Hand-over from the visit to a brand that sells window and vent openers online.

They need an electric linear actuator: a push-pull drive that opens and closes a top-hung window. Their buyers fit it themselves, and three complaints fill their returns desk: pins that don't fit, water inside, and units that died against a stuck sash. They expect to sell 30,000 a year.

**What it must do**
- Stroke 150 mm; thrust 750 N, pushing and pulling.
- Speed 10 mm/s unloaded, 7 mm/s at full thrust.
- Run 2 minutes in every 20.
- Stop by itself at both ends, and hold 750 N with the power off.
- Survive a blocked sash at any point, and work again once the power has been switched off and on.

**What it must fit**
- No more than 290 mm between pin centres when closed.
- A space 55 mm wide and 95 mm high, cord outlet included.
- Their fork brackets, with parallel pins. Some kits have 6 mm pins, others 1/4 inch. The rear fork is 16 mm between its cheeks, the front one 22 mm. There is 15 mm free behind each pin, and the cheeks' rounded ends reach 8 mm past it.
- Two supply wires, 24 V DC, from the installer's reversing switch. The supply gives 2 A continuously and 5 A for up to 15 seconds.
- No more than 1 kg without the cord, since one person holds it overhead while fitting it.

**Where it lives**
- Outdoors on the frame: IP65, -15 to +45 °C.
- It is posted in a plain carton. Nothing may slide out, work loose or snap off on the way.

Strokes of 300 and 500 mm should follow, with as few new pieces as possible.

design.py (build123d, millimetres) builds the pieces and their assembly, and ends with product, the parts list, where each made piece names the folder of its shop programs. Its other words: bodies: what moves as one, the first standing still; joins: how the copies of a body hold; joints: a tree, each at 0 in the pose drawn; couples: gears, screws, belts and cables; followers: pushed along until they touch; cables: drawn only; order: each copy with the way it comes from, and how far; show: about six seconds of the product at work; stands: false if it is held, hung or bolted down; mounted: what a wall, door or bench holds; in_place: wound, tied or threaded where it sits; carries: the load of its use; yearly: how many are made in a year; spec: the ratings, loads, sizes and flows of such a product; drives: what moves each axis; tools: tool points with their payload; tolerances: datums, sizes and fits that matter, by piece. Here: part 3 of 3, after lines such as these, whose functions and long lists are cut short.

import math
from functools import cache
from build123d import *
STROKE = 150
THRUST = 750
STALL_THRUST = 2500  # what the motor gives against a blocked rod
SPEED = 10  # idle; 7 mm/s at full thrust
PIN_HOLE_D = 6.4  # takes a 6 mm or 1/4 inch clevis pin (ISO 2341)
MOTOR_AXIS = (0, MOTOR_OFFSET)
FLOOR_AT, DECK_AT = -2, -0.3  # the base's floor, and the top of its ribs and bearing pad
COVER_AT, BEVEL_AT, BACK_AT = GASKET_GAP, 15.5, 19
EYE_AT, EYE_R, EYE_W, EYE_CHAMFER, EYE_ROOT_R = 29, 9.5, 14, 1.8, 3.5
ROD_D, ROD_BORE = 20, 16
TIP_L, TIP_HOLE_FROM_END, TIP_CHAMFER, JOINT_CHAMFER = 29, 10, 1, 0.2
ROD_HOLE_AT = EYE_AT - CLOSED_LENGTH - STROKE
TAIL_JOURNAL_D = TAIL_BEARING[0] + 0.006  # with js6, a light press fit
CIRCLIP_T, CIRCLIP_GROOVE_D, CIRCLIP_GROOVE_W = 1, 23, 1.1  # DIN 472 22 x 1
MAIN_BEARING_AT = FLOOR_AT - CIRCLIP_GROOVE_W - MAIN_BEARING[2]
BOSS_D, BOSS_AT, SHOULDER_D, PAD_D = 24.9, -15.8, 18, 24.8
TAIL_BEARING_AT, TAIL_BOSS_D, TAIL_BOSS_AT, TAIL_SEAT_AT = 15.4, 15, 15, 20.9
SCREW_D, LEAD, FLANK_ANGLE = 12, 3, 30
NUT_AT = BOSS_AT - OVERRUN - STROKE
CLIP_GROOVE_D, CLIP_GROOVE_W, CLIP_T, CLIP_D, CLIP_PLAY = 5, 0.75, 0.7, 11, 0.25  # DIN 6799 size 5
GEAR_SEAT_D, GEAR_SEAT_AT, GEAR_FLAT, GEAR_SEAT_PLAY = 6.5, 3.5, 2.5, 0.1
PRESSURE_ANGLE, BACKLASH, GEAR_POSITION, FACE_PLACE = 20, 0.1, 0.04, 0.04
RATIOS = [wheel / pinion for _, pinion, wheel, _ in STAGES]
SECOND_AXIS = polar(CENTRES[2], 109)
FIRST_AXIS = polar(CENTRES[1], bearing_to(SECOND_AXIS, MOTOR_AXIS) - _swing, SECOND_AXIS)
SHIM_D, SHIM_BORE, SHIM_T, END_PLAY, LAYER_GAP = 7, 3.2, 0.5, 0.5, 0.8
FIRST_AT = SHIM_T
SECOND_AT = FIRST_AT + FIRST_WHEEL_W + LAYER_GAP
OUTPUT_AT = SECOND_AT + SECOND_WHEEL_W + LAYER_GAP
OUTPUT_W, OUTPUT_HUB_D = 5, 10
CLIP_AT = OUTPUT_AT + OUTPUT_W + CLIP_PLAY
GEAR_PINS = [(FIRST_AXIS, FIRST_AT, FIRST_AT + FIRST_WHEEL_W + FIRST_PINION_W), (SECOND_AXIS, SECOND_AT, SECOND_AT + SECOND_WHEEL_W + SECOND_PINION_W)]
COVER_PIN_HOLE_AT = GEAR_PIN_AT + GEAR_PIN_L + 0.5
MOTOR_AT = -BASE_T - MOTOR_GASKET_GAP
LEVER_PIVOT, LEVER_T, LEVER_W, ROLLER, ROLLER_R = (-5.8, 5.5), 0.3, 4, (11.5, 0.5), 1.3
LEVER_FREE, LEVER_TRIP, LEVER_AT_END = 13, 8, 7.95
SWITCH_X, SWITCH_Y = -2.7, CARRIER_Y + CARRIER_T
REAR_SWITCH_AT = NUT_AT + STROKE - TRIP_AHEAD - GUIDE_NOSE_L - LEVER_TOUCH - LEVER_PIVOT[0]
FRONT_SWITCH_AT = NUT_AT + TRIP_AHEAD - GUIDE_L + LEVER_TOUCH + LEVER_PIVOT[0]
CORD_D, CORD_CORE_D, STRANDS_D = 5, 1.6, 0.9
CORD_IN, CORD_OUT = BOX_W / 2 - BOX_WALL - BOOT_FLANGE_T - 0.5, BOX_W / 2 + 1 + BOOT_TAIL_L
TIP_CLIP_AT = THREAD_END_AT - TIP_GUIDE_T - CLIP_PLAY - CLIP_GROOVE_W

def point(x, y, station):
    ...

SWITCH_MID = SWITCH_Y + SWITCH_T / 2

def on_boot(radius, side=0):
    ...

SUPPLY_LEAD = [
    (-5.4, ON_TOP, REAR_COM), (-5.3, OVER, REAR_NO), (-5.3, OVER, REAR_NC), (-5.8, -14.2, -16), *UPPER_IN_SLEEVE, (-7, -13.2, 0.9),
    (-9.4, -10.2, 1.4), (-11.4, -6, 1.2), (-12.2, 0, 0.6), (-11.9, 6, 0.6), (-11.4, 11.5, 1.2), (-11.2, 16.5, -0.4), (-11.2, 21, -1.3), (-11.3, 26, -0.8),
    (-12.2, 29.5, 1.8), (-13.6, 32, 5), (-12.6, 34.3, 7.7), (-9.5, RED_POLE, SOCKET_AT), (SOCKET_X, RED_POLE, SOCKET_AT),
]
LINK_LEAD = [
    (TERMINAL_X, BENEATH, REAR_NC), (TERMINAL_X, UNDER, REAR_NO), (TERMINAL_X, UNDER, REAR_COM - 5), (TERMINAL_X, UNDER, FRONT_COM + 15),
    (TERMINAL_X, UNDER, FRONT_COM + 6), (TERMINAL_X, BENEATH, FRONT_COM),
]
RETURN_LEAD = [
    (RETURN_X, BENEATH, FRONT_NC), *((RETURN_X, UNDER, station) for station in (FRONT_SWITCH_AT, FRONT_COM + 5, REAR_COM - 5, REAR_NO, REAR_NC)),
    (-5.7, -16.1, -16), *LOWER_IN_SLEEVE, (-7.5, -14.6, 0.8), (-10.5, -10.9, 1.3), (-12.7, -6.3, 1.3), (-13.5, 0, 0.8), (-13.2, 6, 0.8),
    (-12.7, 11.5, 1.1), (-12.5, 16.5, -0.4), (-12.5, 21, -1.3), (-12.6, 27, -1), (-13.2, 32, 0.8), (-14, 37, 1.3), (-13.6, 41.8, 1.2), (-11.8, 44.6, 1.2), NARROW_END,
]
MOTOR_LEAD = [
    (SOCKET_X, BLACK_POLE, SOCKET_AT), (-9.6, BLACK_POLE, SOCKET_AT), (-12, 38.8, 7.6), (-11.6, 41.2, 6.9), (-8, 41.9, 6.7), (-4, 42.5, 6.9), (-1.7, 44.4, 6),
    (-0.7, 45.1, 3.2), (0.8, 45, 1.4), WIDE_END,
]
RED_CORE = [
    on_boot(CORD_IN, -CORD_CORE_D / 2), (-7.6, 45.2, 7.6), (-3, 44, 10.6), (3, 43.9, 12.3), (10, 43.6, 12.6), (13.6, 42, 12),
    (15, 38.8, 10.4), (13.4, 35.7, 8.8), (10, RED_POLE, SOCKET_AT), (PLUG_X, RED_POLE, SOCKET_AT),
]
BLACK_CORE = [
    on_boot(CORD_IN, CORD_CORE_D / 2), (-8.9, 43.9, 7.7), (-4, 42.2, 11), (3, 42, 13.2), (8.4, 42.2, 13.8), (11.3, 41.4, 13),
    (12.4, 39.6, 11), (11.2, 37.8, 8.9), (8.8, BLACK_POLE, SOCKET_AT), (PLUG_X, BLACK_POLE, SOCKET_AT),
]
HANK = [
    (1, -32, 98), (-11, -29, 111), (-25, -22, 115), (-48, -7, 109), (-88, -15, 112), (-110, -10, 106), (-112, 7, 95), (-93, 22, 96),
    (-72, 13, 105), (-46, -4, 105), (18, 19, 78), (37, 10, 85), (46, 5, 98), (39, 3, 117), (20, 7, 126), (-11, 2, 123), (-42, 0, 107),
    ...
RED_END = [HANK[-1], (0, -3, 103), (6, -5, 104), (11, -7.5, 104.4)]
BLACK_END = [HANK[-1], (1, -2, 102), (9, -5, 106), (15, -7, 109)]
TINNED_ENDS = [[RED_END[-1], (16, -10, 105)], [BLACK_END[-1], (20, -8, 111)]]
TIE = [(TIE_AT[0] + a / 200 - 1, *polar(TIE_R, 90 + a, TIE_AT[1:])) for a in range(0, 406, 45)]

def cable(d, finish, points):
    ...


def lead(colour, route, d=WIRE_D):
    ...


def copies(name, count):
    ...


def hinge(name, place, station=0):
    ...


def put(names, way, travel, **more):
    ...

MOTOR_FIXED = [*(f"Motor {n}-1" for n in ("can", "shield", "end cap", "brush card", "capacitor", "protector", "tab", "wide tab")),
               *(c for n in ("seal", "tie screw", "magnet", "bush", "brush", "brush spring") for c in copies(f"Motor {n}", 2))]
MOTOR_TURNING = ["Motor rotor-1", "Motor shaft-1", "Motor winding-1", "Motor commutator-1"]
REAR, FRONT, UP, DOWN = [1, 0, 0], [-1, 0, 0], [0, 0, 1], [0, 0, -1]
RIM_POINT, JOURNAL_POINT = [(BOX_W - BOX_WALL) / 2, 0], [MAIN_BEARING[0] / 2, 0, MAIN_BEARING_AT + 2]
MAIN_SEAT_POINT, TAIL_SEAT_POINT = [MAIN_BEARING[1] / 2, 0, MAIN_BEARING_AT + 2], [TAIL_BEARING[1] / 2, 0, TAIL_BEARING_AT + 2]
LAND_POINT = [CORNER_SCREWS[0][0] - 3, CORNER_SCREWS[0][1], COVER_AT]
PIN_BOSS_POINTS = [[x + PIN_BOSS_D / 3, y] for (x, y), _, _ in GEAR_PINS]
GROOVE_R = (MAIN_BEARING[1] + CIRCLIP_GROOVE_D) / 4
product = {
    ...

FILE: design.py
    "tolerances": {
        "Gearbox base": {"general": "ISO 2768-mK", "datums": [LAND_POINT, MAIN_SEAT_POINT, [*FIRST_AXIS, FLOOR_AT]], "features": [
            {"at": MAIN_SEAT_POINT, "size": "H7", "ra": 0.8},
            {"at": [CIRCLIP_GROOVE_D / 2, 0, FLOOR_AT - CIRCLIP_GROOVE_W / 2], "size": [0, 0.21]},
            *({"at": face, "place": FACE_PLACE} for face in ([GROOVE_R, 0, FLOOR_AT], [SHOULDER_D / 2 + 1, 0, MAIN_BEARING_AT], RIM_POINT + [0])),
            *({"at": [*place, gear_from - SHIM_T], "place": FACE_PLACE} for place, (_, gear_from, _) in zip(PIN_BOSS_POINTS, GEAR_PINS)),
            {"at": [*MOTOR_AXIS, FLOOR_AT - 1], "size": "H7", "position": GEAR_POSITION},
            *({"at": [*axis, FLOOR_AT], "size": "H7", "position": GEAR_POSITION} for axis, _, _ in GEAR_PINS)]},
        "Gearbox cover": {"general": "ISO 2768-mK", "datums": [RIM_POINT + [COVER_AT], TAIL_SEAT_POINT, [*FIRST_AXIS, COVER_PIN_HOLE_AT - 1]], "features": [
            {"at": TAIL_SEAT_POINT, "size": "H7", "ra": 0.8},
            {"at": [0, PIN_HOLE_D / 2, EYE_AT], "size": [0, 0.1]},
            *({"at": [*place, gear_to + SHIM_T + END_PLAY], "place": FACE_PLACE} for place, (_, _, gear_to) in zip(PIN_BOSS_POINTS, GEAR_PINS)),
            *({"at": [*axis, COVER_PIN_HOLE_AT - 1], "size": "H7", "position": GEAR_POSITION} for axis, _, _ in GEAR_PINS)]},
        "Lead screw": {"general": "ISO 2768-fK", "datums": [[SCREW_D / 2 - 1, 0, MAIN_BEARING_AT], JOURNAL_POINT], "features": [
            {"at": JOURNAL_POINT, "size": "js6", "ra": 0.8},
            {"at": [TAIL_JOURNAL_D / 2, 0, TAIL_BEARING_AT + 2], "size": "js6", "ra": 0.8},
            {"at": [0, (GEAR_SEAT_D - GEAR_SEAT_PLAY) / 2, OUTPUT_AT], "size": "h9"},
            {"at": [GEAR_FLAT, 0, OUTPUT_AT], "place": FACE_PLACE},
            *({"at": [0, CLIP_GROOVE_D / 2, station + CLIP_GROOVE_W / 2], "size": "h11"} for station in (TIP_CLIP_AT, CLIP_AT))]},
        "Output gear": {"general": "ISO 2768-fK", "datums": [[OUTPUT_HUB_D / 2 - 1, 0, GEAR_SEAT_AT - OUTPUT_AT], [0, GEAR_SEAT_D / 2, 1]], "features": [
            {"at": [0, GEAR_SEAT_D / 2, 1], "size": "JS11"}]},
        "Rod tip": {"general": "ISO 2768-mK", "datums": [[ROD_D / 2 - 1, 0, 0], [0, ROD_D / 2, -5]], "features": [
            {"at": [0, PIN_HOLE_D / 2, TIP_HOLE_FROM_END - TIP_L], "size": [0, 0.1]}]},
    },
    "bodies": {
        "frame": ["Gearbox base-1"],
        "rod": ["Rod-1", "Rod tip-1", "Drive nut-1", "Nut guide-1"],
        # The tip guide is free on its pin, and may stand still in the rod
        "lead screw": ["Lead screw-1", "Tip guide-1", *copies("E-clip", 2), "Main bearing inner ring-1", "Spacer-1", "Lock nut-1", "Output gear-1", "Tail bearing inner ring-1"],
        "second gear": ["Second gear-1"],
        "first gear": ["First gear-1"],
        "rotor": [*MOTOR_TURNING, "Motor pinion-1"],
        "rear lever": ["Switch lever-1"],
        "front lever": ["Switch lever-2"],
    },
    "joins": [
        ["Motor pinion-1", "Motor shaft-1", "glue"],  # retaining compound; the flat takes the torque
        ["Tail bearing inner ring-1", "Lead screw-1", "press"],
        ["Cord boot-1", "Cord-1", "overmould"],
        ["Wire guard-1", "Gearbox base-1", "press"],  # for assembly only; in service the cover's post keeps it on its pegs
        # These three are screwed tight, and the glue is thread lock, which also seals the tip
        ["Lock nut-1", "Lead screw-1", "glue"],
        ["Rod tip-1", "Rod-1", "glue"],
        ["Drive nut-1", "Rod-1", "glue"],
        *([pin, "Gearbox base-1", "press"] for pin in copies("Gear pin", 2)),
        *([switch, "Switch carrier-1", "glue"] for switch in copies("Limit switch", 2)),  # epoxy; the pegs take the cam's push
        *([diode, switch, "solder"] for diode, switch in zip(copies("Diode", 2), copies("Limit switch", 2))),
        # A receptacle grips its tab by its sprung curls and a dimple, and can be pulled off
        ["Receptacle-1", "Motor tab-1", "press"],
        ["Wide receptacle-1", "Motor wide tab-1", "press"],
    ],
    "joints": [
        {"name": "stroke", "type": "slide", "on": "frame", "moves": "rod", "at": point(0, 0, NUT_AT), "axis": FRONT, "range": [-STROKE, 0]},
        hinge("lead screw", (0, 0), MAIN_BEARING_AT),
        hinge("second gear", SECOND_AXIS, SECOND_AT),
        hinge("first gear", FIRST_AXIS, FIRST_AT),
        hinge("rotor", MOTOR_AXIS, MOTOR_AT),
        {**hinge("rear lever", (SWITCH_X + LEVER_PIVOT[1], SWITCH_MID), REAR_SWITCH_AT + LEVER_PIVOT[0]), "axis": UP, "range": [-LEVER_FREE, 0]},
        {**hinge("front lever", (SWITCH_X + LEVER_PIVOT[1], SWITCH_MID), FRONT_SWITCH_AT - LEVER_PIVOT[0]), "axis": DOWN, "range": [-LEVER_AT_END, LEVER_FREE - LEVER_AT_END]},
    ],
    # Each ratio is counted back from the rod; the power runs the other way, from the rotor to the rod
    "couples": [
        {"follows": "lead screw", "drive": "stroke", "ratio": 360 / LEAD, "between": ["Lead screw-1", "Drive nut-1"]},
        {"follows": "second gear", "drive": "lead screw", "ratio": -RATIOS[2], "between": ["Second gear-1", "Output gear-1"]},
        {"follows": "first gear", "drive": "second gear", "ratio": -RATIOS[1], "between": ["First gear-1", "Second gear-1"]},
        {"follows": "rotor", "drive": "first gear", "ratio": -RATIOS[0], "between": ["Motor pinion-1", "First gear-1"]},
    ],
    "followers": [
        {"joint": "rear lever", "between": ["Switch lever-1", "Nut guide-1"], "toward": 1},
        {"joint": "front lever", "between": ["Switch lever-2", "Nut guide-1"], "toward": 1},
    ],
    # 0.06 N m x 27 x 0.76 in the gears x 0.33 in the screw and its guide gives 850 N, and the stalled motor's 0.177 N m gives 2500 N.
    # 5600 rpm idle / 27 x 3 mm gives 10 mm/s, and 3900 rpm at 750 N gives 7 mm/s. Duty is 2 minutes in 20.
    # The greased screw's lead angle of 5.2 degrees holds the load unpowered at a friction of 0.1, but not below 0.088: it still needs a brake.
    # After a switch opens, the rod coasts 3 mm unloaded and 0.2 mm at full thrust; the hard stop lies 4 mm on.
    "drives": [{"joint": "stroke", "by": ["Motor can-1", "Motor rotor-1"], "rated": THRUST, "peak": STALL_THRUST, "speed": SPEED}],
    "tools": [{"on": "Rod tip-1", "at": point(0, 0, ROD_HOLE_AT), "payload_kg": 76}],
    # Supply: one rail, 24 V DC, 1.4 A at rated load and 4.4 A at the start or stalled, by the cord, from the installer's reversing switch.
    # Motor: red core, plug, supply lead, rear switch COM-NC, link, front switch COM-NC, return lead, narrow tab; wide tab, motor lead, plug, black core.
    # Jam: the PTC in the motor cuts the stall current within 10 s, and resets when the supply is off. Switches, plug and leads bear that current.
    # Limit switches: each opens the motor's circuit at its end of the stroke. Its diode passes the reversed current for the first
    # few millimetres, so that the rod can leave; a jam just there warms the diode by 70 K until the PTC trips. No brake, encoder, signal or board.
    "cables": [
        cable(CORD_D, "black rubber", [point(*on_boot(CORD_OUT)), point(*on_boot(CORD_OUT + 2)), *HANK]),
        cable(CORD_CORE_D, "red plastic", RED_END),
        cable(CORD_CORE_D, "black plastic", BLACK_END),
        *(cable(STRANDS_D, "zinc steel", end) for end in TINNED_ENDS),
        cable(1.5, "black plastic", TIE),
        lead("red", RED_CORE, CORD_CORE_D),
        lead("black", BLACK_CORE, CORD_CORE_D),
        lead("red", SUPPLY_LEAD),
        lead("yellow", LINK_LEAD),
        lead("blue", RETURN_LEAD),
        lead("black", MOTOR_LEAD),
    ],
    # Every screw draws its pieces onto lands: M4 at 1.5 N m, M3 and tube screws at 0.6, cap screws at 0.3
    "order": [
        {"put": ["Gearbox base-1"]},
        put(["Main bearing outer ring-1", "Main bearing inner ring-1"], REAR, 20),
        put("Circlip-1", REAR, 15),
        put(copies("Gear pin", 2), REAR, 15),
        put("Motor gasket-1", FRONT, 20),
        {"group": "motor", "steps": [{"put": MOTOR_FIXED + MOTOR_TURNING}, put("Motor pinion-1", REAR, 15)]},
        put("@motor", FRONT, 25),
        put(copies("Motor screw", 2), REAR, 20),
        put("Tube gasket-1", FRONT, 90),
        # The loom is finished and tested on the carrier; its socket and receptacles pass through the base's slot as the tube goes on
        {"group": "carrier", "steps": [
            {"put": ["Switch carrier-1"]},
            put(["Limit switch-1", "Switch lever-1"], UP, 12),
            put(["Limit switch-2", "Switch lever-2"], UP, 12),
            put(copies("Diode", 2), UP, 12),
            put("Loom sleeve-1", REAR, 15)]},
        {"group": "tube", "steps": [{"put": ["Outer tube-1"]}, put("@carrier", REAR, 200)]},
        put("@tube", FRONT, 90),
        put(copies("Tube screw", 4), REAR, 25),
        # The tip goes in undrilled. The finished spindle is then laid in a jig by the guide's keys, and its pin hole is drilled
        # across them, so that it lies parallel to the rear eye wherever the two threads came to rest.
        {"group": "spindle", "steps": [
            {"put": ["Lead screw-1"]},
            put("Drive nut-1", FRONT, 35),
            put("Nut guide-1", FRONT, 35),
            put("Tip guide-1", FRONT, 15),
            put("E-clip-1", [0, -1, 0], 15),
            put("Rod-1", FRONT, 30),
            put("Rod tip-1", FRONT, 15)]},
        put("@spindle", FRONT, 230, aside={"Switch lever-2": [0, -1.2, 0]}),  # the cam's rear ramp presses the front lever sideways as it passes
        put("Spacer-1", REAR, 30),
        put("Lock nut-1", REAR, 30),
        {"group": "cap", "steps": [{"put": ["Front cap-1"]}, put("Rod seal-1", REAR, 15), put("Rod bush-1", REAR, 15), put("Bush screw-1", REAR, 20), put("Cap gasket-1", REAR, 30)]},
        put("@cap", FRONT, 220),
        put(copies("Cap screw", 4), FRONT, 20),
        put("Carrier screw-1", REAR, 20),
        # The two leads are laid in their trough and tacked with silicone before the gears go over them
        put(["Shim-1", "Shim-3"], REAR, 25),
        put("First gear-1", REAR, 25),
        put("Second gear-1", REAR, 25),
        put(["Shim-2", "Shim-4"], REAR, 15),
        put("Output gear-1", REAR, 25),
        put("E-clip-2", [0, -1, 0], 20),
        put(["Tail bearing outer ring-1", "Tail bearing inner ring-1"], REAR, 15),
        put("Wire guard-1", REAR, 25),
        put("Gearbox gasket-1", REAR, 30),
        {"group": "cord", "steps": [{"put": ["Cord-1"]}, {"put": ["Cord boot-1"], "in_place": "poured"}]},  # injected round the cord in its mould
        put("@cord", REAR, 20),
        put(["Receptacle-1", "Wide receptacle-1"], REAR, 20),
        put(["Loom socket-1", "Cord plug-1"], REAR, 15),
        put("Gearbox cover-1", REAR, 30),
        put([*copies("Corner screw", 2), "Top screw-1"], REAR, 30),
    ],
    "show": [{"move": {"stroke": -STROKE}, "seconds": 3, "steady": True}, {"move": {"stroke": 0}, "seconds": 3, "steady": True}],
    "carries": [{"on": ["Rod tip-1"], "newtons": THRUST, "way": REAR}, {"on": ["Rod tip-1"], "newtons": THRUST, "way": FRONT}],
    "stands": False,
    "mounted": ["Gearbox cover-1"],
    "spec": {"grams": 850, "volts": 24, "watts": 34, "ip": 65, "celsius": [-15, 45], "rpm": 5600,
             "work": [{"drive": "stroke", "by": "motor", "out": "stroke", "travel": STROKE, "newtons": THRUST, "rated": 850}]},
}
